We supply pool equipment to a large manufacturer that reopens our prices every year. Their range needs a suction pool cleaner: a head on a hose that cleans a private pool while the filter pump runs.

1. Volume is 30,000 heads a year. It is a middle-priced product and cost matters a great deal. Assembly must be by hand, with no adjustment and no curing time.
2. The filter pump is the only source of power. It draws 4 to 6 m³/h, with suction peaks of 0.3 bar at the head.
3. The head connects to the female cuff of 38 mm sectional pool hose. The cuff needs a spigot of 38 to 39 mm diameter over at least 25 mm. The hose must not wind up as the head turns.
4. It must clean floors and walls, and travel at 2 m/min or more.
5. It must pick up silt, sand and small leaves. Hard grit up to 8 mm across that enters the head must pass through to the pool's filter.
6. The hose pulls on the outlet, along its axis, with up to 60 N, over and over. Walls and ladders push back with 10 N. Neither may damage the head.
7. It must free itself from ladders, steps and corners.
8. It must not mark vinyl liners.
9. The assembled head, without hose, must fit a carton space of 620 x 520 x 400 mm and weigh less than 2 kg.
10. It lives in chlorinated water and strong sun. Wearing parts should last 1,000 running hours, and the owner must be able to change them without tools.

The designer's answer:

**What the water can do**

All I have is 4 to 6 m³/h and a hose. The head must turn that flow into motion, hold itself on a wall, and still let an 8 mm stone through.

A turbine with driven wheels is the first candidate. Its blades need more than 8 mm of free space to pass the stone, so much of the flow at 4 m³/h slips by unused. It also needs a shaft, a reducer and bearings in gritty water. A hard flap that swings in the stream is simpler, but its pivot sits in the same grit. I choose a soft tube, flattened in the middle. Fast water lowers the pressure in the throat, the walls close, the flow stops, the pressures level out and the walls spring open. Each stop jerks the hose and moves the head. There is no pivot.

The throat is 10 mm high and 36 mm wide, about 290 mm². At 4 m³/h the water runs at 0.00111 / 0.00029 = 3.8 m/s, which is worth ½ x 1000 x 3.8² = 7 kPa. The wall is therefore only 2.4 mm of polyether TPU, Shore 70 A. I estimate that it starts to beat just under 4 m³/h, at about 6 Hz. In 1,000 hours that is 6 x 3600 x 1000 = 22 million folds, so the side folds have an inner radius of 3 mm instead of a crease. A comb of outside ribs keeps the outlet end from collapsing too.

The tube sits in a closed chamber. An inner pipe carries the water away, and an outer pipe round it leaves a gap through which suction reaches the chamber.

**Leaning the tube**

An upright tube would jerk the head straight up. Leaned at 45 degrees, a 60 N pull gives 60 x 0.707 = 42 N along the floor. With the same pipe length, 60 degrees from the floor puts the pipe's end 416 mm up, over the 400 limit. At 30 degrees the head is 624 mm long, over 620. At 45 degrees it is 556 long and 349 high.

**Holding on to floor and wall**

A foot alone, about 140 mm across, would hold with 0.0154 m² x 1.2 kPa = 18 N. With friction of 0.3 it resists only 5 N of sideways hose drag. I add a soft disc, 460 mm over its fins. Water enters through its holes and through 36 shallow grooves underneath, about 1,600 mm² in all. I estimate 1.2 kPa at the foot at 5 m³/h. Over the raised middle, 128 mm in radius, that gives 0.0515 x 1200 = 62 N. The grip fades each time the tube shuts, and that is when the head moves.

The disc is 2 to 3.5 mm of TPU, Shore 90 A, so it bends over leaves and pebbles. Its fins slope up and outward and lead its edge over steps. It turns freely round the foot, in a groove with 0.8 mm of play. The foot is of the same TPU, because these two pieces rub on the liner. Seven pads hold its mouth 10 mm off the floor, the same height as the throat.

A float high on the body and a weight low in front keep the mouth on the surface. The weight is a stainless bar, 22 by 70 mm: 26.6 cm³ x 7 g/cm³ under water = 186 g, or 1.8 N. The closed-cell foam lifts 1.3 N. Heavier ballast would eat into the 2 kg and into the climb.

**Letting the hose turn**

The tube, chamber and both pipes form one cassette that turns in the body, so the hose cannot wind up. The outer pipe has a flange between two acetal washers, under a hand nut. The nut's thrust face touches its washer over 341 mm², so 60 N gives 0.18 MPa. Two turns of the 61 mm thread, 0.78 mm deep in contact, bear on about 295 mm², or 0.2 MPa.

The nut seats on the body's shoulder, not on the washers. Between its face and the spout there are 7.5 mm for 2 + 3 + 2 mm of washers and flange. The 0.5 mm of play is there however hard the nut is tightened, so nobody sets it. Low in the body, a seat with a funnel guides the chamber's nose.

**Getting off ladders**

A free wheel, 294 mm across, runs on the outer pipe above the nut and rolls along whatever it meets. A solid rim and stiff spokes would pass each knock to the pipe, so the spokes are thin. A horizontal push of 10 N on the rim has 7.1 N across the wheel's plane. If one spoke took it all, its root would see 7.1 x 108 / 33 = 23 MPa. That is below PP's yield of about 30 MPa, and the two rings share the load.

**Making 30,000 a year**

Fifteen kinds of piece are injection moulded. At this volume the moulds pay, and snaps, threads and bearing faces come free with the shape. In return the shapes need draft, and undercuts must be shallow enough to strip off a core.

- Body, inlet seat and outer pipe are ASA, for sun and stiffness. The body parts on its middle web, with one long core for the bore.
- Caps, chamber, inner pipe, small rings, nut and wheel are PP, which stands chlorine and bends at the snaps. Float and weight each use two identical caps from one mould.
- The washers are acetal, for low wear. Chlorine ages acetal, so they carry no lasting tension and count as wearing parts.
- The foam cores are moulded. The weight is sawn from 316 bar and tumbled.
- Two EPDM O-rings are bought. One seals the outer pipe in the chamber; the other sits in the nut's mouth and keeps it from working loose.

There are no cables, and the only hose is the customer's.

**Putting it together, and taking it apart**

Foam, weight and their caps go on the body first, then the inlet seat, the foot and the nut's O-ring. The cassette is built apart. The retaining ring goes onto the soft tube and the inner pipe into it, the chamber goes over them, and a slit ring slides down the pipe. The outer pipe then screws in and shuts that ring in its groove, which sets the soft tube's length without measuring. The cassette drops in from the top, followed by the upper washer, nut and wheel. The disc is stretched over the pads last.

To change the soft tube, the owner pulls off the wheel, unscrews the nut, draws out the cassette and unscrews the outer pipe. There is no screw in the head.

**Check against the brief**

1. Assembly: met for adjustment and glue, as there is none; the hand force for the disc and the foot's lip is to be measured. Cost: not costed; moulds, parts and labour must be priced before release.
2. Pump power: to be tested. There is no other drive, but the estimated margin for starting at 4 m³/h is small; if it won't start, the soft wall must be thinner. The 0.3 bar peaks put only 0.03 x 26 / 2.5 = 0.3 MPa in the chamber's wall, which buckles only near 0.25 x 1300 x (2.5 / 25)³ = 0.33 MPa of outside pressure, 11 times the peak.
3. Hose: met. The spigot is 38 to 39 mm over about 32 mm, and the cassette swivels.
4. Floors, walls and speed: to be tested. At 6 Hz, 2 m/min needs 5.6 mm per beat. At 4 m³/h the grip is 62 x (4 / 5)² = 40 N, below the hose's 42 N of lift; if the head drops off a wall, the disc's holes must shrink.
5. Grit: met from the foot onward, where every passage of a new head takes an 8 mm stone. Once the pads have worn by 2 mm it no longer fits the sole, so the foot is a wearing part. The disc lies lower than that and must first lift over the stone; how readily it does so, and how well the head picks up silt, sand and leaves, is to be tested.
6. Loads: thread and washers are far inside their limits at 60 N. The spokes hold a single push of 10 N, but the margin is thin if one takes it all, and 23 MPa over and over would crack PP. With the rings' share I estimate 16 MPa. Repeated knocks are to be tested; if they still crack the roots, these must be deepened. The foot's soft lip, which holds the body, is to be pull-tested.
7. Ladders and corners: to be tested. The wheel reaches 64 mm ahead of the disc, but the pipe's end stands about 32 mm ahead of the wheel, so head-on the hose end touches a tall wall first. To lead the bare pipe there, the wheel must sit at least 32 / 0.71 = 45 mm higher on it, and higher still to lead the hose's cuff.
8. Liners: only soft TPU rests on the floor, but the PP wheel and the hose end touch walls; marking is to be tested.
9. Size: met, 556 x 460 x 349 mm. Mass: met on an estimate of 1.6 kg.
10. Tool-free change: no step needs a tool, but the pulls are estimates, up to 75 N on the wheel and 85 N on the inner pipe. These, stretching off the disc and peeling the foot's lip off the body by hand are to be tested. The 1,000 hours are to be tested, with the soft tube's folds and the acetal washers as the first suspects. Sun and chlorine: not shown. The PP wheel, nut and caps need a UV-stabilised grade, not specified yet, and an ageing test.

design.py (build123d, millimetres) builds the pieces and their assembly, and ends with product, the parts list, where each made piece names the folder of its shop programs. Its other words: bodies: what moves as one, the first standing still; joins: how the copies of a body hold; joints: a tree, each at 0 in the pose drawn; order: each copy with the way it comes from, and how far; show: about six seconds of the product at work; limbs: a latch, tab or flap that bends as part of its piece; yearly: how many are made in a year; spec: the ratings, loads, sizes and flows of such a product; tools: tool points with their payload. Part 1 of 2:

FILE: design.py
"""Suction-side diaphragm pool cleaner: finned disc, foot, leaning body with float and weight, swivelling cassette, deflector wheel."""

import math

from build123d import *


# The tube leans toward +x. Names that end in _S are stations along its axis, counted from the disc's axis.
LEAN = 45
AXIS_Z = 22
DRAFT = 0.6
SLOPE = math.tan(math.radians(DRAFT))
RIB_SLOPE = math.tan(math.radians(1))
TUBE = Pos(0, 0, AXIS_Z) * Rot(0, 90 - LEAN, 0)
ALONG = Vector(math.cos(math.radians(LEAN)), 0, math.sin(math.radians(LEAN)))
ACROSS = Vector(-ALONG.Z, 0, ALONG.X)
FLANK = Plane((0, 0, AXIS_Z), x_dir=ALONG, z_dir=(0, -1, 0))
HARD_TPU, SOFT_TPU = "polyether TPU, Shore 90 A", "polyether TPU, Shore 70 A"

# Disc. It is soft, and rides over leaves and pebbles. Holes and grooves let water in through 1600 mm2:
# 5 m3/h draw it to the floor with 1.2 kPa, some 70 N, and it lets go each time the diaphragm shuts.
DISC_T = 3.5
DISC_TURN = 2
DISC_HOLE_R, DISC_RIM_R, DISC_RIM_T = 46.6, 53, 2.5  # the rim that runs in the foot's groove
PLATFORM_R, PLATFORM_Z = 70, 9
RAMP_R, RAMP_RISE = 128, 4.5
RUNNERS, RUNNER_T, RUNNER_R = 18, 2.4, (76, 122)
GROOVE_W, GROOVE_H = 15, 1.5  # under each valley between the fins, from the hollow to the edge
VALLEY_R = 187
FIN_PAIRS = 18
FIN_T, FIN_DRAFT = 3.8, 1.5
TALL_FIN = dict(root=173, toe=205, tip=(225.5, 26.5), tip_r=4.5)
SHORT_FIN = dict(root=179, toe=210, tip=(214, 14), tip_r=7)
LOBE_FLANK = (7, 1.7)  # how far in from a lobe's tip, and how many degrees aside
HOLE_GROUPS = 6
BIG_HOLE_D, BIG_HOLE_AT = 10, (85, 30)  # radius, angle
SMALL_HOLE_D = 4.5
SMALL_HOLES = [(93, 0), (122, 0), (151, 0), (112, 19), (112, 41), (136, 25), (136, 35), (160, 30)]

# Foot
BUMPER = [(-74, 25), (-27, 66), (24, 66), (68, 27)]
BUMPER_LOW, BUMPER_TOP, BUMPER_EDGE = 18, 27, 3
BUMPER_W = 14
FOOT_WALL, BUMPER_WALL, FOOT_RIB_T = 3, 2.4, 2  # the bumper is hollow underneath, with a rib at each corner
LIP_W, LIP_GRIP, LIP_LAND, LIP_RAMP = 3, 0.4, 0.3, 35  # the lip presses the body's flange down on seven sides
LUG_X, LUG_L, LUG_T, LUG_Z = 14, 17, 6, (10.2, 11.8)  # its underside follows the disc
SOLE_R, MOUTH_R, NECK_R = 51, 38, 46
CHANNEL_H = 10
GROOVE_PLAY, COLLAR_T = 0.8, 2.4  # over the disc's rim
PADS, PAD_PITCH, PAD_AT, PAD_R, PAD_DRAFT = 7, 45, 49, 9.5, 6  # the trailing channel is the wide one
GUSSET_T, GUSSET_R, GUSSET_ANGLES = 2.4, 58.5, (17, 28)  # they tie the neck to the bumper
PAD_EDGE = 1.5  # of the ledge that the disc's rim lies on

# Body
FLANGE_Z, FLANGE_T = 21, 3.4
FLANGE_LEAD = (1.6, 1.9)  # width and height of the chamfer that enters the foot
TOE_S, TOE_R = -55, 35
WAIST_S, WAIST_R = 196, 33
TOP_S, TOP_R = 218, 34
BODY_WALL = 3
STEP_S, STEP_R, STEP_W = 50, 31.2, 0.8  # stop for the inlet seat
SPOUT_S, SPOUT_BORE_R = 230, 26.3
NUT_THREAD, NUT_PITCH, NUT_THREAD_S, NUT_TURNS = 61, 3, 221, 2.5
THREAD_DEPTH, THREAD_PLAY, THREAD_FLANK = 0.9, 0.12, 30
WINDOW_W, WINDOW_V, WINDOW_S, WINDOW_CORNER = 40, 2.5, (62, 193), 9
PANEL_S, PANEL_DEPTH = 27, 1.7
RECESS_EDGE, WINDOW_LEDGE = 0.8, 0.2  # window and panel lie in one recess with a rounded edge
LOUVRES, LOUVRE_S, LOUVRE_PITCH, LOUVRE_W, LOUVRE_SLANT = 3, 76, 13.5, 3.6, 29
CLIP_WINDOW = (17, -10, 8.5)  # station, offset and leg of the three-cornered window
WEB_T, BLADE_T = 3, 3.4
FLOAT_AT, FLOAT_R = (32, 198), 38.5
WEIGHT_AT, WEIGHT_R = (151, 69), 17
FLOAT_WEB = [(6, 75), (33, 112), (45, 166)]
FLOAT_WEB_TOP = [(62, 219), (112, 186)]
# Free edges of the blades that stand out of the web: x, z, half width
WING = [(-21, 35, 21), (-14, 38, 43), (-3, 43, 60), (13, 50, 67), (29, 58, 64), (44, 68, 51), (56, 79, 42),
        (71, 99, 37), (78, 117, 34), (79, 135, 29), (72, 153, 21), (54, 173, 11)]
BRACE = [(107, 163, 23), (66, 204, 11)]
WEIGHT_FLOOR = [(60, 47, 24), (143, 60, 16)]
WEIGHT_ROOF = [(131, 135, 21), (151, 110, 22), (160, 82, 22)]

# Float and weight, with the hooks that hold their caps. In water the foam lifts 1.3 N, the slug sinks with 1.8 N
# and the whole head with 1.5 N; the floating hose, trimmed by its weights, holds the pipe's end up with about 0.5 N.
CAP_WALL, CAP_PLAY = 2.4, 0.3
FLOAT_FACE_Y, FLOAT_CROWN = 28.5, 3.5
FLOAT_RIM_W, FLOAT_STEP = 1, 0.7  # the domed face is sunk inside a narrow rim
FLOAT_PLATE_R = 37
FLOAT_NOTCH = (-20, 116)  # direction and angle of the gap that the web takes
FLOAT_BEAD_R, WEIGHT_BEAD_R = 34.6, 14.4
HOOKS, HOOK_W, HOOK_T, HOOK_CATCH, HOOK_TOP, BARB = 3, 8, 1.6, 9.2, 12.5, 0.5
BEAD_ANGLE = 40  # of bead and barb to the draw: a cap strips off its core, and its hooks hold it with 40 to 75 N
PEG_D, PEG_L = 4.5, 10
CORE_R = 32
WEIGHT_FACE_Y, WEIGHT_EDGE = 38, 2.5
SLUG_D, SLUG_L = 22, 70
SLUG_RIBS, SLUG_RIB_T, SLUG_RIB_H = 4, 1.5, 8

# Inlet seat: the lower bearing of the swivel, under a funnel that leads the cassette in
SEAT_S, SEAT_WALL, SEAT_LAND, FUNNEL_L = 31, 2.2, 3, 7
CLIP_W, CLIP_BARB, CLIP_TAIL, TONGUE_W = 4, 0.7, 3, 15
PLAY = 0.25

# Chamber
CHAMBER_S, CHAMBER_R, CHAMBER_WAIST_R = 34, 26, 25.2
CHAMBER_BORE_R = (23.5, 22)
SHELF_S, SHELF_T, SHELF_R = 198, 3, 18  # seat of the compression ring
PIPE_S = 206
PIPE_THREAD, PIPE_PITCH, PIPE_THREAD_S, PIPE_TURNS = 46, 3, 209, 3
SEAL_BORE_R = 23.3
MARKS, MARK_S, MARK_PITCH, MARK_SIZE, MARK_DEPTH = 3, 183, 5.5, (2.6, 5), 1

# Diaphragm: under 0.1 bar presses its walls together, and the water in its throat of 290 mm2 draws them shut at less than 4 m3/h
DIAPHRAGM_S, DIAPHRAGM_L, DIAPHRAGM_WALL = 30, 152, 2.4
# With the throat blocked, 0.8 bar draws the flange in by 0.7 of its 1.8 mm on the chamber's end
INLET_FLANGE_R, INLET_COLLAR_R, INLET_COLLAR_L, INLET_COLLAR_WALL = 25.8, 23, 14, 4
SEAL_RIBS_S, SEAL_RIB_R = (37, 41), 1.1
# The waterway: station, half height, half width, radius of the side folds, which stretch by 7% as the walls meet
WATERWAY = [(54, 14, 14, 14), (64, 12, 15, 10.5), (78, 7.5, 17, 5.2), (92, 5, 18, 3), (106, 5, 18, 3), (122, 7, 17, 4.7), (142, 10.2, 13.8, 8.6), (160, 11.8, 11.8, 11.8)]
FOLD_ANGLE = 50  # half the arc that a fold takes of the round ends
COMB_RIBS, COMB_PITCH, COMB_T, COMB_S = 6, 4.2, 2, 122
OUTLET_R, RING_GROOVE_R = 17, 15.7
RING_S, RING_L, RING_T = 171, 6, 2
# The ring just meets the outlet that the pipe has stretched; the pipe's bead passes under it with 40 to 85 N, both ways
RING_PLAY, PIPE_GRIP = 0.25, 0.3
BEAT_ROOT, BEAT_END_S, BEAT_W, BEAT = (64, 13), 106, 16, 6.8  # the flat walls that beat, and their swing from open to shut in degrees
BEAT_HZ = 6

# Inner pipe and compression ring. The water between the two pipes swings with the diaphragm and tunes it to about 6 Hz
INNER_S, INNER_L, INNER_R, INNER_WALL = 166, 230, 13.3, 1.5
INNER_BEAD_L, INNER_BEAD_H = 2.5, 0.3
INNER_COLLAR_R, INNER_COLLAR_L = 15, 2  # the compression ring stops on it
INNER_GROOVE_W, INNER_GROOVE_H = 2, 0.6  # floor and depth of the one groove that the ring's ridge drops into
WEDGE_L, WEDGE_WALL, WEDGE_FINS, WEDGE_FIN_T, WEDGE_SLIT = 11, 2, 6, 2.4, 2
WEDGE_R, WEDGE_ANGLE = 20.6, 10

# Outer pipe
PIPE_R = 18.3
PIPE_END_S = 445
SPIGOT_S, SPIGOT_R = 392, (19.5, 19.1, 17.5)  # for the female cuff of 38 mm sectional pool hose, which grips all of it but the nose
SPIGOT_NOSE_L, SPIGOT_NOSE_R = 17, 300
PIPE_FLANGE_R, PIPE_FLANGE_T = 28.8, 3
THRUST_CONE = math.tan(math.radians(3))  # draft of the flange's faces
PIPE_BORE_R, PIPE_WAIST_S = 16.3, 372
JOURNAL_R, JOURNAL_END_S = 19.5, 293  # the wheel runs on it
ORING_BORE, ORING_CORD, ORING_S, ORING_GROOVE_W = 43, 2, 225, 2.9
ORING_GROOVE_R = 21.7  # squeezes the cord by 22%
GUIDES, GUIDE_L, GUIDE_T = 3, 16, 2.4  # they centre the inner pipe

# Thrust washers, one on each face of the pipe's flange, and hand nut; the nut's shallow thread strips off its core
WASHER_BORE_R, WASHER_T, END_PLAY = 23.3, 2, 0.5
PIPE_FLANGE_S = SPOUT_S + WASHER_T
THRUST_S = PIPE_FLANGE_S + PIPE_FLANGE_T + WASHER_T + END_PLAY  # the nut's face; the nut seats on the body, so the swivel keeps its end play
THRUST_W = 2.2
NUT_TOP_S, NUT_TOP_R, NUT_WALL = 249, 27.5, 3
NUT_BORE_R = JOURNAL_R + PLAY
LOCK_RING_BORE, LOCK_RING_CORD, LOCK_RING_S = 59, 1.5, 219.2  # O-ring in the nut's mouth, against loosening
SCALLOPS, SCALLOP_R, SCALLOP_AT, SCALLOP_LEAN = 8, 7.5, (38.8, 238), 22

# Deflector wheel
WHEEL_S = 268
RIM_R, RIM_D = 144, 6
HOOP_R, HOOP_D = 70, 5.2
SPOKES, SPOKE_D = 5, 5.6  # thin and springy: 10 N from a wall moves the rim by 16 mm, with 16 MPa in a spoke
SPOKE_ROOT = [(28, 7.2, 7.7), (31.5, 6, 7.7), (36, 5.6, 7.7), (70, 5.4, 6.6), (95, 5.6, 5.7)]  # radius, width and depth of a spoke from the hub to its paddle
PADDLE_R, PADDLE_L, PADDLE_W, PADDLE_H, PADDLE_SKEW = 112, 34, 9, 6.2, 2
HUB_R, HUB_T, HUB_EDGE = 30, 8, 1.5
SKIRT_R, SKIRT_WALL, SKIRT_S = 28.5, 2.4, NUT_TOP_S + 0.8
HUB_NECK_R, HUB_TOP_S = 23, 280
HUB_BORE_R = JOURNAL_R + PLAY
FINGER_T, FINGER_BARB, FINGER_BARB_L = 2.4, 0.6, 3.5  # the barbs' backs slope at 45 degrees: a hand pulls the wheel off with 40 to 75 N
TIE_T = 2
SLOTS, SLOT_W, SLOT_TOP_S, SLOT_TURN = 6, 8, 263, 36


def section(points, base=0):
    """Half section of a round piece from (radius, station) corners; the piece's origin lies at station base."""
    with BuildSketch(Plane.XZ) as half:
        with BuildLine():
            Polyline([(r, s - base) for r, s in points], close=True)
        make_face()
    return half.sketch


def rib(points, width, root, tip, base=0):
    """A narrow strip of a round section, centred on +x: width at station root, and thinning by its draft toward station tip."""
    reach = max(r for r, _ in points) + 1
    with BuildPart() as strip:
        revolve(section(points, base).rotate(Axis.Z, -30), Axis.Z, 60)
        with BuildSketch(Plane.YZ):
            over = math.copysign(1, tip - root)
            thin = width / 2 - abs(tip - root + 2 * over) * RIB_SLOPE
            Polygon((-width / 2, root - over - base), (width / 2, root - over - base), (thin, tip + over - base), (-thin, tip + over - base), align=None)
        extrude(amount=reach, both=True, mode=Mode.INTERSECT)
    return strip.part


def thread_ridge(d, pitch, start, turns, loaded=0):
    """A right-hand moulded thread of major diameter d, whose male ridge starts on +y at height start.
    loaded: 0 gives the male ridge; 1 or -1 the female one, which bears on it from above or from below."""
    flank, crest = math.tan(math.radians(THREAD_FLANK)), 0.14 * pitch
    tip = d / 2 - (THREAD_DEPTH - THREAD_PLAY if loaded else 0)
    root = tip + (THREAD_DEPTH + 0.4) * (1 if loaded else -1)
    z = start + loaded * (2 * crest + (THREAD_DEPTH - THREAD_PLAY) * flank + 0.02)
    foot = crest + abs(root - tip) * flank
    with BuildPart() as ridge:
        with BuildLine() as path:
            Helix(pitch, pitch * turns, tip, center=(0, 0, z))
        sweep(section([(tip - 0.02 * loaded, z - crest), (tip + 0.02 * loaded, z + crest), (root, z + foot), (root, z - foot)]), path.line, is_frenet=True)
    return ridge.part.rotate(Axis.Z, 90)


def station(s):
    return TUBE * Pos(0, 0, s)


def sideways(at, side):
    """Place on the body's middle plane, with z pointing to the near (1) or the far (-1) side."""
    return Location(Plane((at[0], 0, at[1]), x_dir=(1, 0, 0), z_dir=(0, -side, 0)))


def polar(r, angle):
    return r * math.cos(math.radians(angle)), r * math.sin(math.radians(angle))


def tangent_point(point, centre, radius, side):
    reach = Vector(point) - Vector(centre)
    turn = side * math.degrees(math.acos(radius / reach.length))
    return Vector(centre) + reach.normalized().rotate(Axis.Z, turn) * radius


def fin_outline(root, toe, tip, tip_r):
    with BuildSketch(Plane.XZ) as outline:
        with BuildLine():
            upper, lower = tangent_point((root, DISC_T), tip, tip_r, -1), tangent_point((toe, 0), tip, tip_r, 1)
            Polyline(upper, (root, DISC_T), (root, 0), (toe, 0), lower)
            ThreePointArc(lower, Vector(tip) + Vector(polar(tip_r, 45)), upper)
        make_face()
    return outline.sketch


def fin(sizes):
    high = sizes["tip"][1] + 2 * sizes["tip_r"]
    thin = FIN_T / 2 - high * math.tan(math.radians(FIN_DRAFT))
    with BuildPart() as blade:
        extrude(fin_outline(**sizes), FIN_T, both=True)
        with BuildSketch(Plane.YZ):
            Polygon((-FIN_T / 2, 0), (FIN_T / 2, 0), (thin, high), (-thin, high), align=None)
        extrude(amount=2 * sizes["toe"], mode=Mode.INTERSECT)
    return blade.part


def groove():
    """A shallow waterway in the disc's underside, along +x."""
    with BuildPart() as way:
        with BuildSketch(Plane.YZ.offset(RAMP_R - 2 * GROOVE_W)):
            Polygon((-GROOVE_W / 2 - 0.4, -GROOVE_H), (GROOVE_W / 2 + 0.4, -GROOVE_H), (GROOVE_W / 2 - 0.2, GROOVE_H), (0.2 - GROOVE_W / 2, GROOVE_H), align=None)
        extrude(amount=SHORT_FIN["toe"] - RAMP_R + 2 * GROOVE_W)
    return way.part


def make_disc():
    pitch = 180 / FIN_PAIRS
    with BuildPart() as disc:
        # scalloped plate, with a lobe under each fin
        with BuildSketch():
            with BuildLine():
                toes = [(TALL_FIN, SHORT_FIN)[k % 2]["toe"] - 0.3 for k in range(2 * FIN_PAIRS + 1)]
                for k in range(2 * FIN_PAIRS):
                    start, end = k * pitch, (k + 1) * pitch
                    Spline(polar(toes[k], start), polar(toes[k] - LOBE_FLANK[0], start + LOBE_FLANK[1]), polar(VALLEY_R, start + pitch / 2),
                           polar(toes[k + 1] - LOBE_FLANK[0], end - LOBE_FLANK[1]), polar(toes[k + 1], end), tangents=[polar(1, start + 90), polar(1, end + 90)])
            make_face()
            Circle(RAMP_R, mode=Mode.SUBTRACT)
        extrude(amount=DISC_T)
        # ramp, platform, and the cone up to the rim that runs in the foot's groove
        under, top = PLATFORM_Z - DISC_RIM_T, CHANNEL_H + DISC_RIM_T
        revolve(section([(RAMP_R, 0), (RAMP_R, DISC_T), (PLATFORM_R + 2, RAMP_RISE + DISC_RIM_T), (PLATFORM_R + 1, PLATFORM_Z - 0.7), (PLATFORM_R, PLATFORM_Z), (PLATFORM_R - 3, PLATFORM_Z),
                         (DISC_RIM_R, top), (DISC_HOLE_R + 1, top), (DISC_HOLE_R, top - 1), (DISC_HOLE_R, CHANNEL_H + 0.4), (DISC_HOLE_R + 0.4, CHANNEL_H), (DISC_RIM_R, CHANNEL_H),
                         (PLATFORM_R - 3.5, under), (PLATFORM_R - 2, under), (PLATFORM_R + 1, RAMP_RISE)]), Axis.Z)
        with PolarLocations(0, 2 * FIN_PAIRS, pitch / 2):
            add(groove(), mode=Mode.SUBTRACT)
        # runners hold the ramp off the floor under suction; those in line with a big hole start behind it
        for k in range(RUNNERS // HOLE_GROUPS):
            angle = pitch + k * 360 / RUNNERS
            inner, outer = BIG_HOLE_AT[0] + BIG_HOLE_D / 2 if angle == BIG_HOLE_AT[1] else RUNNER_R[0], RUNNER_R[1]
            with PolarLocations(0, HOLE_GROUPS, angle):
                add(rib([(inner + RAMP_RISE, 0), (outer, 0), (outer, DISC_T / 2), (inner - 1, RAMP_RISE + 1)], RUNNER_T, RAMP_RISE + 1, 0))
        for sizes, start in ((TALL_FIN, 0), (SHORT_FIN, pitch)):
            with PolarLocations(0, FIN_PAIRS, start):
                add(fin(sizes))
        with BuildSketch():
            with PolarLocations(0, HOLE_GROUPS):
                with Locations(polar(*BIG_HOLE_AT)):
                    Circle(BIG_HOLE_D / 2)
                with Locations([polar(*at) for at in SMALL_HOLES]):
                    Circle(SMALL_HOLE_D / 2)
        extrude(amount=PLATFORM_Z, mode=Mode.SUBTRACT)
    return disc.part


def bumper_corners(insets):
    """Corners of one side of the bumper's outline, with its five edges from tail to nose each moved inward."""
    corners = [Vector(p) for p in ((BUMPER[0][0], 0), *BUMPER, (BUMPER[-1][0], 0))]
    ways = [(b - a).normalized() for a, b in zip(corners, corners[1:])]
    edges = [Axis(corner + way.rotate(Axis.Z, -90) * inset, way) for corner, way, inset in zip(corners, ways, insets)]
    return [(p.X, p.Y) for p in (a.intersect(b) for a, b in zip(edges, edges[1:]))]


def flange_corners(play):
    """The flange goes under the foot's lip on all sides but the nose, where the tube leans over it."""
    return bumper_corners([BUMPER_W - LIP_W * under + play for under in (1, 1, 1, 1, 0)])


def flange_top(z, side=1):
    """The flange's top falls with its draft toward the near (1) or the far (-1) side."""
    return Plane((0, 0, z), z_dir=(0, -side * SLOPE, 1))


def octagon(corners, z):
    with BuildSketch(Plane.XY.offset(z)) as outline:
        Polygon(*[(x, -y) for x, y in corners], *corners[::-1], align=None)
    return outline.sketch


def round_the_sole():
    return PolarLocations(0, PADS, -PAD_PITCH * (PADS - 1) / 2, PAD_PITCH * PADS)


def pad_window():
    """The opening over a pad's ledge, outside the neck; the body's flange covers it."""
    return rib([(NECK_R, CHANNEL_H), (SOLE_R, CHANNEL_H), (SOLE_R + 0.3, FLANGE_Z), (NECK_R - 0.2, FLANGE_Z)], 2 * PAD_R + 1, FLANGE_Z, CHANNEL_H)


def bumper_hollows():
    with BuildPart() as hollows:
        with BuildSketch(Plane.XY.offset(BUMPER_LOW)):
            add(octagon(bumper_corners([BUMPER_WALL] * 5), 0))
            add(octagon(flange_corners(-FOOT_WALL), 0), mode=Mode.SUBTRACT)
            for side in (1, -1):
                for x, y in BUMPER:
                    with Locations((x, side * y)):
                        Rectangle(3 * BUMPER_W, FOOT_RIB_T, rotation=math.degrees(math.atan2(side * y, x)), mode=Mode.SUBTRACT)
                with Locations((LUG_X, side * BUMPER[1][1])):
                    Rectangle(LUG_L + FOOT_RIB_T, 2 * BUMPER_W, mode=Mode.SUBTRACT)
        extrude(amount=BUMPER_TOP - BUMPER_WALL - BUMPER_LOW, taper=2)
    return hollows.part


def make_foot():
    pocket_top, collar = FLANGE_Z + FLANGE_T - LIP_GRIP, CHANNEL_H + DISC_RIM_T + GROOVE_PLAY
    with BuildPart() as foot:
        # eight-sided bumper
        extrude(octagon(BUMPER, BUMPER_LOW), BUMPER_TOP - BUMPER_LOW, taper=1)
        fillet(foot.edges().group_by(Axis.Z)[-1], BUMPER_EDGE)
        add(bumper_hollows(), mode=Mode.SUBTRACT)
        # neck, and the collar over the disc's rim
        revolve(section([(0, CHANNEL_H), (NECK_R, CHANNEL_H), (NECK_R + 0.1, BUMPER_LOW), (0, BUMPER_LOW)]), Axis.Z)
        revolve(section([(SOLE_R - COLLAR_T, collar), (SOLE_R - 0.2, collar), (SOLE_R - 0.1, BUMPER_LOW), (SOLE_R - COLLAR_T - 0.1, BUMPER_LOW)]), Axis.Z)
        gusset = rib([(NECK_R - 1, collar), (DISC_RIM_R, collar), (GUSSET_R, BUMPER_LOW), (GUSSET_R, FLANGE_Z), (NECK_R - 1, FLANGE_Z)], GUSSET_T, FLANGE_Z, collar)
        for angle in GUSSET_ANGLES:
            with PolarLocations(0, PADS + 1, angle):
                add(gusset)
        # the water enters between the pads; the disc is led over their sloping backs, and lies on their ledges
        with BuildPart(mode=Mode.PRIVATE) as pad:
            with BuildSketch(Plane.XY.offset(CHANNEL_H)):
                with Locations((PAD_AT, 0)):
                    Circle(PAD_R)
            extrude(amount=-CHANNEL_H, taper=PAD_DRAFT)
            revolve(section([(0, 0), (NECK_R, 0), (SOLE_R - 0.1, CHANNEL_H - PAD_EDGE), (SOLE_R, CHANNEL_H), (0, CHANNEL_H)]).rotate(Axis.Z, 180), Axis.Z, mode=Mode.INTERSECT)
        with round_the_sole():
            add(pad.part)
            add(pad_window(), mode=Mode.SUBTRACT)
        # lugs that keep the disc from riding up
        for side in (-1, 1):
            out = BUMPER[1][1] - 0.3
            with BuildPart():
                with BuildSketch(Plane.XY.offset(BUMPER_LOW)):
                    with Locations((LUG_X, side * (out - LUG_T / 2))):
                        Rectangle(LUG_L, LUG_T)
                extrude(amount=CHANNEL_H - BUMPER_LOW, taper=1)
                split(bisect_by=Plane((0, side * out, LUG_Z[0]), z_dir=(0, side * (LUG_Z[1] - LUG_Z[0]), LUG_T)))
        # waterway, and the pocket whose lip holds the body's flange
        revolve(section([(0, CHANNEL_H), (MOUTH_R, CHANNEL_H), (MOUTH_R + 0.1, CHANNEL_H + FOOT_WALL - 0.8), (NECK_R - FOOT_WALL - 0.6, CHANNEL_H + FOOT_WALL - 0.6),
                         (NECK_R - FOOT_WALL, CHANNEL_H + FOOT_WALL), (NECK_R - FOOT_WALL + 0.2, FLANGE_Z), (0, FLANGE_Z)]), Axis.Z, mode=Mode.SUBTRACT)
        with BuildPart(mode=Mode.SUBTRACT):
            extrude(octagon(flange_corners(0), FLANGE_Z), FLANGE_T, taper=-DRAFT)
            for side in (1, -1):
                split(bisect_by=flange_top(pocket_top, side), keep=Keep.BOTTOM)
        opening, ramp = bumper_corners([BUMPER_W - 0.1] * 5), pocket_top + LIP_LAND
        extrude(octagon(opening, ramp), FLANGE_Z + 1 - ramp, mode=Mode.SUBTRACT)
        extrude(octagon(opening, ramp), BUMPER_TOP - ramp, taper=-LIP_RAMP, mode=Mode.SUBTRACT)
    return foot.part


def blade(edge):
    """Near half of a blade that stands square to the web and thins toward its rounded free edge."""
    points = [(x, -half, z) for x, z, half in edge]
    curve = Edge.make_spline([Vector(p) for p in points]) if len(edge) > 2 else Edge.make_line(*points)
    count = 2 * len(edge) if len(edge) > 2 else 2
    with BuildPart() as plate:
        for k in range(count):
            at, way = curve @ (k / (count - 1)), curve % (k / (count - 1))
            tip = BLADE_T / 2 + at.Y * SLOPE
            with BuildSketch(Plane((at.X, 0, at.Z), x_dir=(0, 1, 0), z_dir=(way.X, 0, way.Z))):
                with BuildLine():
                    root = BLADE_T / 2 + SLOPE
                    Polyline((at.Y + tip, tip), (1, root), (1, -root), (at.Y + tip, -tip))
                    ThreePointArc((at.Y + tip, -tip), (at.Y, 0), (at.Y + tip, tip))
                make_face()
        loft()
    return plate.part


def bead_ramp(out):
    """Height of the slope on which bead and barb meet, so far out from the bead's crest."""
    return HOOK_CATCH + out / math.tan(math.radians(BEAD_ANGLE))


def hook(bead_r):
    root, out = WEB_T / 2 - 0.5, bead_r - 0.2
    return rib([(out - HOOK_T - 0.3, root), (out - 0.15, root), (out, bead_ramp(-0.2)), (bead_r + BARB, bead_ramp(BARB)), (bead_r + BARB, bead_ramp(BARB) + 0.4),
                (out - 0.4, HOOK_TOP), (out - HOOK_T, HOOK_TOP)], HOOK_W, root, HOOK_TOP)


def hook_window(bead_r):
    """The opening under a hook's barb, and the room above it that the other half of the mould fills."""
    out = bead_r - 0.2
    return rib([(out - 0.2, -WEB_T), (out + 1.7, -WEB_T), (bead_r + BARB, bead_ramp(BARB)), (out, bead_ramp(-0.2)), (out - 0.15, WEB_T / 2 - 0.5)], HOOK_W + 1, -WEB_T, HOOK_CATCH)


def hook_places():
    """Bead radius, side and place of each hook; the two sides take turns."""
    return [(bead_r, side, sideways(at, side) * Rot(0, 0, (0 if side > 0 else 180 / HOOKS) + k * 360 / HOOKS))
            for at, bead_r in ((FLOAT_AT, FLOAT_BEAD_R), (WEIGHT_AT, WEIGHT_BEAD_R)) for side in (1, -1) for k in range(HOOKS)]


def body_bore_r(s):
    return STEP_R + (STEP_S - s) * SLOPE - (STEP_W if s > STEP_S else 0)


def body_bores():
    """Half sections of the long bore, which opens downward, and of the spout's, which opens upward."""
    roof = TOP_S - BODY_WALL
    return ([(0, TOE_S), (body_bore_r(TOE_S), TOE_S), (STEP_R, STEP_S), (STEP_R - STEP_W, STEP_S), (body_bore_r(roof), roof - 1), (body_bore_r(roof) - 1, roof), (0, roof)],
            [(0, roof), (SPOUT_BORE_R, roof), (SPOUT_BORE_R + 0.15, SPOUT_S - 0.5), (SPOUT_BORE_R + 0.6, SPOUT_S), (0, SPOUT_S)])


def flange_outline(z, less=0):
    """Near half of the flange, which comes to a slight point at the parting, for draft."""
    tail, *sides, nose = flange_corners(0.1 + less)
    with BuildSketch(Plane.XY.offset(z)) as outline:
        Polygon((tail[0], 0), (tail[0] + 0.3, -tail[1]), *[(x, -y) for x, y in sides], (nose[0] - 0.4, -nose[1]), (nose[0], 0), align=None)
    return outline.sketch


def body_tube():
    """The leaning tube with the window, louvres, sunk panel and clip window of its near flank."""
    wing = [FLANK.to_local_coords(Vector(x, 0, z)) for x, z, _ in WING]
    above_wing = [(p.X, p.Y) for p in wing[:-2]] + [(wing[-3].X, WINDOW_W), (wing[0].X, WINDOW_W)]
    start = FLANK.offset(WINDOW_W / 2)
    with BuildPart(mode=Mode.PRIVATE) as recess:
        with BuildSketch(start):
            with Locations(((PANEL_S + WINDOW_S[1]) / 2, WINDOW_V)):
                RectangleRounded(WINDOW_S[1] - PANEL_S, WINDOW_W, 1.5 * WINDOW_CORNER)
            Polygon(*above_wing, align=None, mode=Mode.INTERSECT)
            with Locations((sum(WINDOW_S) / 2, WINDOW_V)):
                RectangleRounded(WINDOW_S[1] - WINDOW_S[0], WINDOW_W, WINDOW_CORNER)
        extrude(amount=WINDOW_W / 2, taper=-1)
        add(TUBE * revolve(section([(0, TOE_S), (TOE_R - PANEL_DEPTH, TOE_S), (WAIST_R - PANEL_DEPTH, WAIST_S), (0, WAIST_S)]), Axis.Z, mode=Mode.PRIVATE), mode=Mode.SUBTRACT)
    with BuildPart() as tube:
        revolve(section([(0, TOE_S), (TOE_R, TOE_S), (TOE_R - 0.4, CLIP_WINDOW[0] - 5), (TOE_R - 0.7, STEP_S - 3), (WAIST_R, WAIST_S), (TOP_R, TOP_S),
                         (0, TOP_S)]).moved(TUBE), Axis((0, 0, AXIS_Z), ALONG))
        add(recess.part, mode=Mode.SUBTRACT)
        fillet(tube.edges(Select.NEW), RECESS_EDGE)
        with BuildSketch(start):
            with Locations((sum(WINDOW_S) / 2, WINDOW_V)):
                RectangleRounded(WINDOW_S[1] - WINDOW_S[0] - 2 * WINDOW_LEDGE, WINDOW_W - 2 * WINDOW_LEDGE, WINDOW_CORNER - WINDOW_LEDGE)
            with BuildSketch(mode=Mode.SUBTRACT):
                with Locations([(LOUVRE_S + k * LOUVRE_PITCH, 0) for k in range(LOUVRES)]):
                    Rectangle(LOUVRE_W, 2 * WINDOW_W, rotation=-LOUVRE_SLANT)
                with Locations((LOUVRE_S - LOUVRE_PITCH + LOUVRE_W / 2, 0)):
                    Rectangle(WINDOW_W, 2 * WINDOW_W, rotation=-LOUVRE_SLANT, align=(Align.MAX, Align.CENTER))
                Polygon(*above_wing, align=None, mode=Mode.INTERSECT)
            s, v, leg = CLIP_WINDOW
            Polygon((s, v), (s + leg, v), (s, v + leg), align=None)
        extrude(amount=WINDOW_W / 2, taper=-1, mode=Mode.SUBTRACT)
        split(bisect_by=Plane.XY.offset(FLANGE_Z))
    return tube.part


def spout():
    """The body's threaded top end, along z from the tube's origin."""
    root = NUT_THREAD / 2 - THREAD_DEPTH
    with BuildPart() as neck:
        revolve(section([(0, TOP_S), (root + 0.3, TOP_S), (root, TOP_S + 0.3), (root, SPOUT_S - 0.4), (root - 0.4, SPOUT_S), (0, SPOUT_S)]), Axis.Z)
        add(thread_ridge(NUT_THREAD, NUT_PITCH, NUT_THREAD_S, NUT_TURNS))
        revolve(section(body_bores()[1]), Axis.Z, mode=Mode.SUBTRACT)
    return neck.part


def make_body():
    with BuildPart() as body:
        # wing, brace and the two flanges of the weight's arm, clear of the caps
        for edge in (WING, BRACE, WEIGHT_FLOOR, WEIGHT_ROOF):
            add(blade(edge))
        for at, r in ((FLOAT_AT, FLOAT_R), (WEIGHT_AT, WEIGHT_R)):
            with Locations(sideways(at, 1) * Pos(0, 0, WEB_T / 2)):
                Cone(r + CAP_PLAY, r + CAP_PLAY + WEIGHT_FACE_Y * SLOPE, WEIGHT_FACE_Y, align=(Align.CENTER, Align.CENTER, Align.MIN), mode=Mode.SUBTRACT)
        # webs, with the round plates that the caps sit on
        with BuildSketch(Plane.XZ):
            with BuildLine():
                ThreePointArc(*FLOAT_WEB)
                Polyline(FLOAT_WEB[-1], FLOAT_AT, *FLOAT_WEB_TOP, WEIGHT_ROOF[0][:2], WEIGHT_ROOF[1][:2], WEIGHT_ROOF[2][:2], WEIGHT_FLOOR[1][:2], WEIGHT_FLOOR[0][:2], FLOAT_WEB[0])
            make_face()
            with Locations(FLOAT_AT):
                Circle(FLOAT_PLATE_R)
            with Locations(WEIGHT_AT):
                Circle(WEIGHT_R)
        extrude(amount=WEB_T / 2, both=True)
        with Locations(sideways(WEIGHT_AT, 1)):
            Cylinder(SLUG_D / 2 + PLAY, WEB_T, mode=Mode.SUBTRACT)
        with Locations(sideways(WEIGHT_AT, 1) * Pos(0, 0, WEB_T / 2)):
            Cone(SLUG_D / 2 - 0.2, SLUG_D / 2 + 1.4, 1.6, mode=Mode.SUBTRACT)
        with Locations(sideways(FLOAT_AT, 1)):
            Cone(PEG_D / 2, PEG_D / 2 - 0.3, WEB_T / 2 + PEG_L, align=(Align.CENTER, Align.CENTER, Align.MIN))
        add(body_tube())
        split(bisect_by=Plane.XZ)
        # flange that lies in the foot
        with BuildPart():
            loft([flange_outline(FLANGE_Z, FLANGE_LEAD[0]), flange_outline(FLANGE_Z + FLANGE_LEAD[1]), flange_outline(FLANGE_Z + FLANGE_T)], ruled=True)
            split(bisect_by=flange_top(FLANGE_Z + FLANGE_T), keep=Keep.BOTTOM)
        for bore in body_bores():
            revolve(section(bore).moved(TUBE), Axis((0, 0, AXIS_Z), ALONG), mode=Mode.SUBTRACT)
        mirror(about=Plane.XZ)
        add(TUBE * spout())
        for bead_r, _, place in hook_places():
            add(place * hook_window(bead_r), mode=Mode.SUBTRACT)
            add(place * hook(bead_r))
    return body.part


def make_float_cap():
    # the ball is two like caps that meet on the web's plane
    def on_ball(r, y):
        return math.sqrt(r * r - y * y), y

    inner_r, seat = FLOAT_R - CAP_WALL, WEB_T / 2
    groove_r, face_r = FLOAT_BEAD_R + BARB + 0.1, on_ball(FLOAT_R, FLOAT_FACE_Y)[0]
    with BuildPart() as cap:
        with BuildSketch(Plane.XZ):
            with BuildLine():
                ThreePointArc(on_ball(FLOAT_R, 0), on_ball(FLOAT_R, FLOAT_FACE_Y / 2), (face_r, FLOAT_FACE_Y))
                sunk = FLOAT_FACE_Y - FLOAT_STEP
                rim = Polyline((face_r, FLOAT_FACE_Y), (face_r - FLOAT_RIM_W, FLOAT_FACE_Y), (face_r - FLOAT_RIM_W - FLOAT_STEP / 2, sunk))
                crown, roof = sunk + FLOAT_CROWN, on_ball(inner_r, sunk - CAP_WALL)
                TangentArc((2, crown), rim @ 1, tangent=(1, 0))
                Polyline((2, crown), (0, crown), (0, crown - CAP_WALL), (2, crown - CAP_WALL))
                TangentArc((2, crown - CAP_WALL), roof, tangent=(1, 0))
                ThreePointArc(roof, on_ball(inner_r, 20), on_ball(inner_r, HOOK_TOP + 1))
                # groove and bead for the body's hooks, and the pilot for its plate
                Polyline(on_ball(inner_r, HOOK_TOP + 1), (groove_r, bead_ramp(BARB) + 0.6), (groove_r, bead_ramp(BARB + 0.1)), (FLOAT_BEAD_R, HOOK_CATCH),
                         (FLOAT_BEAD_R + 0.15, seat + 1), (groove_r + 0.4, seat), (FLOAT_PLATE_R + PLAY, seat), (FLOAT_PLATE_R + PLAY + 0.1, 0), (FLOAT_R, 0))
            make_face()
        revolve(axis=Axis.Z)
        # gap in the rim for the web
        with BuildSketch():
            Polygon((0, 0), polar(2 * FLOAT_R, -FLOAT_NOTCH[1] / 2), (2 * FLOAT_R, 0), polar(2 * FLOAT_R, FLOAT_NOTCH[1] / 2), align=None)
        extrude(amount=seat, mode=Mode.SUBTRACT)
    return cap.part


def make_float_core():
    # closed-cell foam, pushed on the body's peg
    high = FLOAT_FACE_Y - CAP_WALL - WEB_T / 2 - 0.3
    with BuildPart() as core:
        revolve(section([(0, PEG_L + 1), (PEG_D / 2 - 0.5, PEG_L + 1), (PEG_D / 2 - 0.25, 0), (CORE_R, 0), (CORE_R - 0.5, HOOK_TOP + 1), (CORE_R - 8.5, high), (0, high)]), Axis.Z)
        fillet(core.edges().filter_by(GeomType.CIRCLE).filter_by(lambda e: e.radius > CORE_R / 2 and e.center().Z > 1), 6)
    return core.part


def make_weight_cap():
    high = WEIGHT_FACE_Y - WEB_T / 2
    groove_r = WEIGHT_BEAD_R + BARB + 0.1
    with BuildPart() as cap:
        Cone(WEIGHT_R, WEIGHT_R - high * SLOPE, high, align=(Align.CENTER, Align.CENTER, Align.MIN))
        fillet(cap.edges().group_by(Axis.Z)[-1], WEIGHT_EDGE)
        # bead for the body's hooks, and ribs that centre the slug
        floor = high - CAP_WALL
        revolve(section([(0, 0), (groove_r + 0.3, 0), (WEIGHT_BEAD_R + 0.1, 1), (WEIGHT_BEAD_R, HOOK_CATCH - WEB_T / 2), (groove_r, bead_ramp(BARB + 0.1) - WEB_T / 2),
                         (groove_r - 0.6, floor - 1), (groove_r - 1.6, floor), (0, floor)]), Axis.Z, mode=Mode.SUBTRACT)
        with PolarLocations(0, SLUG_RIBS, 180 / SLUG_RIBS):
            add(rib([(SLUG_D / 2 + 0.1, floor + 1), (SLUG_D / 2 + 0.2, floor - SLUG_RIB_H / 2), (groove_r, floor - SLUG_RIB_H), (groove_r, floor + 1)],
                    SLUG_RIB_T, floor + 1, floor - SLUG_RIB_H))
    return cap.part


def make_weight():
    with BuildPart() as slug:
        Cylinder(SLUG_D / 2, SLUG_L)
    return slug.part


def clip_angles():
    s, v, _ = CLIP_WINDOW
    angle = math.degrees(math.acos((-v - CLIP_W / 2 - 0.8) / body_bore_r(s)))
    return angle, -angle


def make_inlet_seat():
    out, bore, journal = STEP_R, CHAMBER_R + PLAY, STEP_S - FUNNEL_L
    catch = CLIP_WINDOW[0] + 0.1
    tip = body_bore_r(catch) + CLIP_BARB
    with BuildPart() as seat:
        revolve(section([(out, SEAT_S), (out - 0.2, STEP_S - 0.4), (out - 0.35, STEP_S), (STEP_R - STEP_W - 0.1, STEP_S), (bore, journal), (bore + 0.05, journal - SEAT_LAND),
                         (bore + 1.2, journal - SEAT_LAND), (out - SEAT_WALL - 0.8, journal - 1), (out - SEAT_WALL - 0.2, journal - 1), (out - SEAT_WALL, SEAT_S)], SEAT_S), Axis.Z)
        # two tongues shut the body's three-cornered windows against the suction, and their barbs catch in them
        tongue = rib([(out, SEAT_S), (out - SEAT_WALL, SEAT_S), (out - SEAT_WALL + 0.4, catch - CLIP_TAIL), (out, catch - CLIP_TAIL), (out + 0.15, catch)],
                     TONGUE_W, SEAT_S, catch - CLIP_TAIL, SEAT_S)
        barb = rib([(out - 0.5, catch), (tip, catch), (tip, catch + 0.6), (out, catch + 3.4), (out - 0.5, catch + 3.4)], CLIP_W, catch, catch + 3.4, SEAT_S)
        with Locations([Rot(0, 0, angle) for angle in clip_angles()]):
            add(tongue)
            add(barb)
    return seat.part


def make_chamber():
    top = SPOUT_S
    with BuildPart() as chamber:
        revolve(section([(CHAMBER_BORE_R[0] + 0.5, CHAMBER_S), (CHAMBER_R - 0.6, CHAMBER_S), (CHAMBER_R, CHAMBER_S + 0.6), (CHAMBER_R, STEP_S), (CHAMBER_WAIST_R, SHELF_S - 2),
                         (CHAMBER_R, SHELF_S + SHELF_T), (CHAMBER_R, top), (SEAL_BORE_R + 0.6, top), (SEAL_BORE_R, top - 1.5),
                         (PIPE_THREAD / 2 + 0.05, PIPE_S - 2), (CHAMBER_BORE_R[1], SHELF_S + SHELF_T), (SHELF_R, SHELF_S + SHELF_T),
                         (SHELF_R + 0.1, SHELF_S), (CHAMBER_BORE_R[1], SHELF_S), (CHAMBER_BORE_R[0], CHAMBER_S + 0.8)], CHAMBER_S), Axis.Z)
        add(thread_ridge(PIPE_THREAD, PIPE_PITCH, PIPE_THREAD_S - CHAMBER_S, PIPE_TURNS - 0.5, 1))
        # three small notches on each side
        for side in (1, -1):
            with BuildSketch(Plane.XZ.offset(side * (CHAMBER_WAIST_R - MARK_DEPTH - 0.3))):
                with Locations((0, MARK_S - CHAMBER_S)):
                    with GridLocations(MARK_PITCH, 0, MARKS, 1):
                        Rectangle(*MARK_SIZE)
            extrude(amount=side * 2 * MARK_DEPTH, mode=Mode.SUBTRACT)
    return chamber.part


def waterway(wall):
    """The diaphragm's flattened middle, wall outside its waterway: ovals of two wide arcs and two folds."""
    with BuildPart() as middle:
        for s, high, wide, fold in WATERWAY:
            flat = ((wide - fold) ** 2 + high ** 2 - fold ** 2) / (2 * (high - fold)) if wide > high else high
            y, x = polar(fold + wall, math.degrees(math.atan2(flat - high, wide - fold)) if wide > high else FOLD_ANGLE)
            y += wide - fold
            with BuildSketch(Plane.XY.offset(s - DIAPHRAGM_S)):
                with BuildLine():
                    for side in (1, -1):
                        ThreePointArc((side * x, -side * y), (side * (high + wall), 0), (side * x, side * y))
                        ThreePointArc((side * x, side * y), (0, side * (wide + wall)), (-side * x, side * y))
                make_face()
        loft()
    return middle.part


def diaphragm_ends():
    """Half sections of the inlet collar and of the outlet collar."""
    (first, inlet_r, *_), (last, outlet_r, *_) = WATERWAY[0], WATERWAY[-1]
    collar, end, bore = DIAPHRAGM_S + INLET_COLLAR_L, DIAPHRAGM_S + DIAPHRAGM_L, INNER_R - PIPE_GRIP
    ribs = [corner for s in SEAL_RIBS_S for corner in ((INLET_COLLAR_R, s - 1.2), (INLET_COLLAR_R + SEAL_RIB_R, s - 0.3), (INLET_COLLAR_R + SEAL_RIB_R, s + 0.3), (INLET_COLLAR_R, s + 1.2))]
    mouth = INLET_COLLAR_R - INLET_COLLAR_WALL
    inlet = [(mouth + 2, DIAPHRAGM_S), (INLET_FLANGE_R - 1, DIAPHRAGM_S), (INLET_FLANGE_R, DIAPHRAGM_S + 1.5), (INLET_FLANGE_R, CHAMBER_S), (INLET_COLLAR_R, CHAMBER_S), *ribs,
             (INLET_COLLAR_R, collar), (inlet_r + DIAPHRAGM_WALL, first), (inlet_r, first), (mouth - 0.2, collar), (mouth, DIAPHRAGM_S + 2.5)]
    outlet = [(outlet_r, last), (outlet_r + DIAPHRAGM_WALL, last), (OUTLET_R, INNER_S - 2), (OUTLET_R, RING_S), (RING_GROOVE_R, RING_S), (RING_GROOVE_R, RING_S + RING_L),
              (OUTLET_R - 0.2, RING_S + RING_L), (OUTLET_R - 0.2, end - 3), (RING_GROOVE_R - 0.4, end), (bore + 1.1, end), (bore, end - 2), (bore, INNER_S + INNER_BEAD_L + 1),
              (INNER_R + INNER_BEAD_H, INNER_S + INNER_BEAD_L), (INNER_R + INNER_BEAD_H, INNER_S), (outlet_r, INNER_S)]
    return inlet, outlet


def make_diaphragm():
    with BuildPart() as diaphragm:
        add(waterway(DIAPHRAGM_WALL))
        # a comb of ribs on each flat side keeps the outlet from collapsing
        last = WATERWAY[-1][0]
        for k in range(COMB_RIBS):
            y = (k - (COMB_RIBS - 1) / 2) * COMB_PITCH
            high = math.sqrt(OUTLET_R ** 2 - (abs(y) + COMB_T) ** 2)
            with BuildSketch(Plane.XZ.offset(y)):
                with Locations((0, -DIAPHRAGM_S)):
                    Polygon((-4, COMB_S), (4, COMB_S), (high, COMB_S + 12), (high, last - 6), (4, last - 1), (-4, last - 1), (-high, last - 6), (-high, COMB_S + 12), align=None)
            extrude(amount=COMB_T / 2, both=True)
        add(waterway(0), mode=Mode.SUBTRACT)
        for end in diaphragm_ends():
            revolve(section(end, DIAPHRAGM_S), Axis.Z)
    return diaphragm.part


def make_retaining_ring():
    bore = RING_GROOVE_R + RING_PLAY
    with BuildPart() as ring:
        revolve(section([(bore + 0.4, 0), (bore + RING_T + 0.1, 0), (bore + RING_T, RING_L), (bore + 0.4, RING_L), (bore + 0.05, RING_L - 0.4), (bore, 0.4)]), Axis.Z)
    return ring.part


def collet_groove(mouth_r):
    """Corners of the inner pipe's groove, whose 45 degree flanks let the slit ring go once the outer pipe is off."""
    middle, half = SHELF_S + SHELF_T + WEDGE_L / 2, INNER_GROOVE_W / 2
    mouth = half + mouth_r - INNER_R + INNER_GROOVE_H
    return [(mouth_r, middle - mouth), (INNER_R - INNER_GROOVE_H, middle - half), (INNER_R - INNER_GROOVE_H, middle + half), (mouth_r, middle + mouth)]


def make_inner_pipe():
    end, middle, bore, collar = INNER_S + INNER_L, INNER_S + INNER_L / 2, INNER_R - INNER_WALL, SHELF_S + SHELF_T
    with BuildPart() as pipe:
        revolve(section([(bore, INNER_S), (INNER_R - 0.5, INNER_S), (INNER_R + INNER_BEAD_H, INNER_S + 1.5), (INNER_R + INNER_BEAD_H, INNER_S + INNER_BEAD_L), (INNER_R, INNER_S + INNER_BEAD_L + 0.5),
                         (INNER_R, collar - INNER_COLLAR_L - 1), (INNER_COLLAR_R, collar - INNER_COLLAR_L + 0.7), (INNER_COLLAR_R, collar), (INNER_R, collar), *collet_groove(INNER_R),
                         (INNER_R, end - 2), (INNER_R - 0.7, end), (bore, end), (bore - INNER_L / 2 * SLOPE * 0.9, middle)], INNER_S), Axis.Z)
    return pipe.part


def wedge_r(s):
    """The cone in the outer pipe's mouth."""
    return WEDGE_R - (s - PIPE_S) * math.tan(math.radians(WEDGE_ANGLE))


def make_compression_ring():
    base, bore = SHELF_S + SHELF_T, INNER_R + 0.1
    top = base + WEDGE_L
    with BuildPart() as ring:
        # Its ridge slides on the plain inner pipe. The outer pipe's cone pushes it down to collar and shelf, and shuts it in the groove.
        revolve(section([(bore + 0.1, base), (bore + WEDGE_WALL + 0.15, base), (bore + WEDGE_WALL, top), (bore + 0.1, top), *collet_groove(bore)[::-1]], base), Axis.Z)
        # the suction reaches the chamber between the fins
        with PolarLocations(0, WEDGE_FINS):
            add(rib([(bore + 1, base), (WEDGE_R + 0.1, base), (WEDGE_R, PIPE_S), (wedge_r(top), top), (bore + 1, top)], WEDGE_FIN_T, base, top, base))
        with BuildSketch():
            with Locations((0, bore + 1)):
                Rectangle(WEDGE_SLIT, 4 * WEDGE_WALL)
        extrude(amount=WEDGE_L, taper=-1, mode=Mode.SUBTRACT)
    return ring.part


def pipe_waist_r():
    return PIPE_BORE_R - (PIPE_WAIST_S - NUT_TOP_S + 10) * SLOPE * 0.9


def thrust_cone(r):
    """How far each face of the pipe's flange stands out at that radius, over its rim."""
    return (PIPE_FLANGE_R - r) * THRUST_CONE


def barb_s():
    """Where the sloping back of the wheel's barbs passes the journal's diameter."""
    return SKIRT_S + 1 + FINGER_BARB_L + FINGER_BARB

def make_outer_pipe():
    start, thread_r, root, waist = PIPE_S, PIPE_THREAD / 2, PIPE_THREAD / 2 - THREAD_DEPTH, pipe_waist_r()
    flange, catch = PIPE_FLANGE_S + PIPE_FLANGE_T, barb_s() + PLAY
    groove = ORING_S - ORING_GROOVE_W / 2, ORING_S + ORING_GROOVE_W / 2
    with BuildPart() as pipe:
        outline = section([(WEDGE_R, start), (root - 0.4, start), (root, start + 0.4), (root, groove[0] - 3), (thread_r, groove[0] - 2), (thread_r, groove[0] - 0.13), (ORING_GROOVE_R, groove[0]), (ORING_GROOVE_R, groove[1]),
                           # flange, with a pilot for each thrust washer
                           (thread_r, groove[1] + 0.13), (thread_r, PIPE_FLANGE_S - thrust_cone(thread_r)), (PIPE_FLANGE_R, PIPE_FLANGE_S), (PIPE_FLANGE_R, flange),
                           (thread_r, flange + thrust_cone(thread_r)), (thread_r, flange + 1), (thread_r - 0.5, flange + 1.5), (JOURNAL_R, flange + 1.7),
                           # groove for the wheel's fingers, and its journal
                           (JOURNAL_R, NUT_TOP_S), (PIPE_R + 0.2, NUT_TOP_S + 0.8), (PIPE_R + 0.2, catch - 1), (JOURNAL_R, catch), (JOURNAL_R, JOURNAL_END_S - 1.5), (PIPE_R, JOURNAL_END_S),
                           # hose spigot
                           (PIPE_R, SPIGOT_S - 1), (SPIGOT_R[0], SPIGOT_S), (SPIGOT_R[1], PIPE_END_S - SPIGOT_NOSE_L), (SPIGOT_R[2], PIPE_END_S - 0.8), (SPIGOT_R[2] - 0.6, PIPE_END_S),
                           (waist + (PIPE_END_S - PIPE_WAIST_S) * SLOPE * 0.9, PIPE_END_S), (waist, PIPE_WAIST_S), (PIPE_BORE_R, NUT_TOP_S - 10),
                           (wedge_r(start + 8) - 0.3, SPOUT_S - 1), (wedge_r(start + 8), start + 8)], start)
        nose = outline.vertices().sort_by_distance((SPIGOT_R[1], 0, PIPE_END_S - SPIGOT_NOSE_L - start))[0]
        revolve(outline.face().fillet_2d(SPIGOT_NOSE_R, [nose]), Axis.Z)
        add(thread_ridge(PIPE_THREAD, PIPE_PITCH, PIPE_THREAD_S - start, PIPE_TURNS))
        with PolarLocations(0, GUIDES, 30):
            add(rib([(waist + 1, PIPE_WAIST_S), (INNER_R + PLAY, PIPE_WAIST_S), (INNER_R + PLAY + 0.1, PIPE_WAIST_S - GUIDE_L / 2), (waist + 1, PIPE_WAIST_S - GUIDE_L)],
                    GUIDE_T, PIPE_WAIST_S, PIPE_WAIST_S - GUIDE_L, start))
    return pipe.part


def make_o_ring():
    with BuildPart() as ring:
        Torus((ORING_BORE + ORING_CORD) / 2, ORING_CORD / 2)
    return ring.part


def make_lock_ring():
    with BuildPart() as ring:
        Torus((LOCK_RING_BORE + LOCK_RING_CORD) / 2, LOCK_RING_CORD / 2)
    return ring.part


def make_thrust_washer():
    # its flat face runs on the spout or in the nut, its hollow one lies on the pipe's flange
    with BuildPart() as washer:
        revolve(section([(WASHER_BORE_R, 0.3), (WASHER_BORE_R + 0.3, 0), (PIPE_FLANGE_R + 0.05, 0), (PIPE_FLANGE_R, WASHER_T),
                         (WASHER_BORE_R + 0.3, WASHER_T - thrust_cone(WASHER_BORE_R + 0.3)), (WASHER_BORE_R + 0.05, WASHER_T - 0.6)]), Axis.Z)
    return washer.part


def make_hand_nut():
    high, skirt, face = NUT_TOP_S - TOP_S, SPOUT_S - TOP_S, THRUST_S - TOP_S
    thread_r, roof = NUT_THREAD / 2 + 0.06, high - NUT_WALL
    with BuildPart() as nut:
        with BuildSketch(Plane.XZ):
            with BuildLine():
                side = Line((TOP_R, 0), (TOP_R - 0.25, skirt))
                TangentArc(side @ 1, (NUT_TOP_R, high), tangent=side % 1)
                Polyline((NUT_TOP_R, high), (NUT_BORE_R + 0.5, high), (NUT_BORE_R, high - 0.5), (NUT_BORE_R + 0.05, roof),
                         # sleeve that the upper thrust washer runs on
                         (WASHER_BORE_R - 0.8, roof), (WASHER_BORE_R, roof - 1), (WASHER_BORE_R + 0.3, face), (WASHER_BORE_R + 0.3 + THRUST_W, face),
                         (WASHER_BORE_R + 0.5 + THRUST_W, roof - NUT_WALL), (NUT_TOP_R - 0.5, roof - NUT_WALL), (thread_r - 1, face), (thread_r, skirt + 1), (thread_r + skirt * SLOPE, 2.1), (thread_r + 0.25, 1.8), (thread_r + 0.27, 0.6),
                         (thread_r + 0.7, 0.2), (TOP_R, 0))
            make_face()
        revolve(axis=Axis.Z)
        add(Rot(0, 0, 180) * thread_ridge(NUT_THREAD, NUT_PITCH, NUT_THREAD_S + NUT_PITCH / 2 - TOP_S, NUT_TURNS, -1))
        # finger scallops
        with BuildPart(mode=Mode.PRIVATE) as scallop:
            with Locations(Pos(SCALLOP_AT[0], 0, SCALLOP_AT[1] - TOP_S) * Rot(0, -SCALLOP_LEAN, 0)):
                Sphere(SCALLOP_R)
                Cylinder(SCALLOP_R, high, align=(Align.CENTER, Align.CENTER, Align.MIN))
        with PolarLocations(0, SCALLOPS):
            add(scallop.part, mode=Mode.SUBTRACT)
    return nut.part


def spoke():
    """A round spoke along +x that deepens toward the hub and flares into it, with a small skewed paddle."""
    start, end = PADDLE_R - PADDLE_L / 2, PADDLE_R + PADDLE_L / 2
    with BuildPart() as rod:
        for x, wide, deep in SPOKE_ROOT:
            # a full oval at the root, round at the paddle
            w, full = wide / 2, min(1, (start - x) / (start - SPOKE_ROOT[2][0]))
            flank, corner = 0.63 + 0.25 * full, 0.45 + 0.45 * full
            quarter = [(w, 0), (w - 0.05, flank * deep / 2), (corner * w, (1.6 - flank / 2) * deep / 2)]
            with BuildSketch(Plane((x, 0, 0), x_dir=(0, 1, 0), z_dir=(1, 0, 0))):
                with BuildLine():
                    for side in (1, -1):
                        Bezier(*[(side * y, side * z) for y, z in quarter], *[(-side * y, side * z) for y, z in quarter[::-1]])
                make_face()
        loft(ruled=True)
        with BuildSketch(Plane((end, 0, 0), x_dir=(0, 0, 1), z_dir=(1, 0, 0))):
            Circle(SPOKE_D / 2)
        extrude(amount=RIM_R - end)
        neck, flat = SPOKE_D / 2 + 0.15, (PADDLE_W / 2, PADDLE_H / 2, PADDLE_SKEW)
        for x, (w, h, skew) in ((start, (neck, neck, 0)), (PADDLE_R - PADDLE_L / 8, flat), (PADDLE_R + PADDLE_L / 8, flat), (end, (neck, neck, 0))):
            with BuildSketch(Plane.YZ.offset(x)):
                with BuildLine():
                    for side in (1, -1):
                        Bezier((side * w, 0), (side * (w - 0.05), side * (1.33 * h + skew)), (side * (skew - w + 0.05), side * (1.33 * h - 1.5 * skew)), (-side * w, 0))
                make_face()
        loft(ruled=True)
    return rod.part


def make_deflector_wheel():
    low, high, tip, crest = WHEEL_S - HUB_T / 2, WHEEL_S + HUB_T / 2, SKIRT_S + 1, barb_s() - FINGER_BARB
    finger, barb_r, pitch = HUB_BORE_R + FINGER_T, JOURNAL_R - FINGER_BARB, 360 / SLOTS
    with BuildPart() as wheel:
        # hub: a skirt outside, a slit sleeve inside
        ring = [(HUB_NECK_R + 0.3, high + 2), (HUB_R - 0.2, high - 0.1), (HUB_R, WHEEL_S), (HUB_R - 0.2, low + 1), (SKIRT_R + 0.2, low - 0.2)]
        outline = section([(HUB_BORE_R + 0.3, HUB_TOP_S), (HUB_NECK_R - 0.5, HUB_TOP_S), (HUB_NECK_R, HUB_TOP_S - 0.8), *ring,
                           (SKIRT_R, SKIRT_S), (SKIRT_R - SKIRT_WALL + 0.2, SKIRT_S), (SKIRT_R - SKIRT_WALL - 0.1, WHEEL_S + 1.5),
                           (finger + 0.8, WHEEL_S + 2.7), (finger + 0.2, WHEEL_S + 1.5), (finger, tip), (HUB_BORE_R + 0.2, tip), (HUB_BORE_R, crest)], WHEEL_S)
        corners = [outline.vertices().sort_by_distance((r, 0, s - WHEEL_S))[0] for r, s in ring if s != WHEEL_S]
        revolve(outline.face().fillet_2d(HUB_EDGE, corners), Axis.Z)
        # every other finger is a spring with a barb; those between are tied to the skirt, and bear on the journal when a wall tilts the wheel
        barb = section([(HUB_BORE_R + 0.2, tip), (barb_r, crest - 1), (barb_r, crest), (barb_r + 1.5, crest + 1.5), (barb_r + 1.5, tip)], WHEEL_S)
        with PolarLocations(0, SLOTS // 2, SLOT_TURN):
            add(revolve(barb, Axis.Z, pitch, mode=Mode.PRIVATE))
        with PolarLocations(0, SLOTS // 2, SLOT_TURN - pitch / 2):
            add(rib([(finger - 0.5, tip + 1), (SKIRT_R - 1, tip + 1), (SKIRT_R - 1, high - 0.5), (finger - 0.5, high - 0.5)], TIE_T, high, tip, WHEEL_S))
        # windows in the skirt; behind them the slots between the fingers run on up to the spokes
        for top, inner, outer in ((SLOT_TOP_S, finger + 2, HUB_R + 2), (WHEEL_S + 1, HUB_BORE_R - 2, finger + 2)):
            with BuildSketch(Plane.XY.offset(top - WHEEL_S)):
                with PolarLocations((inner + outer) / 2, SLOTS, SLOT_TURN):
                    Rectangle(outer - inner, SLOT_W)
            extrude(amount=SKIRT_S - top, taper=-1, mode=Mode.SUBTRACT)
        for r, d in ((RIM_R, RIM_D), (HOOP_R, HOOP_D)):
            with BuildSketch(Plane.XZ.rotated((0, 0, 180 / SPOKES))):
                with BuildLine():
                    for side in (1, -1):
                        ThreePointArc((r - d / 2, 0), (r, side * (d / 2 - 0.1)), (r + d / 2, 0))
                make_face()
            revolve(axis=Axis.Z)
        with PolarLocations(0, SPOKES):
            add(spoke())
    return wheel.part
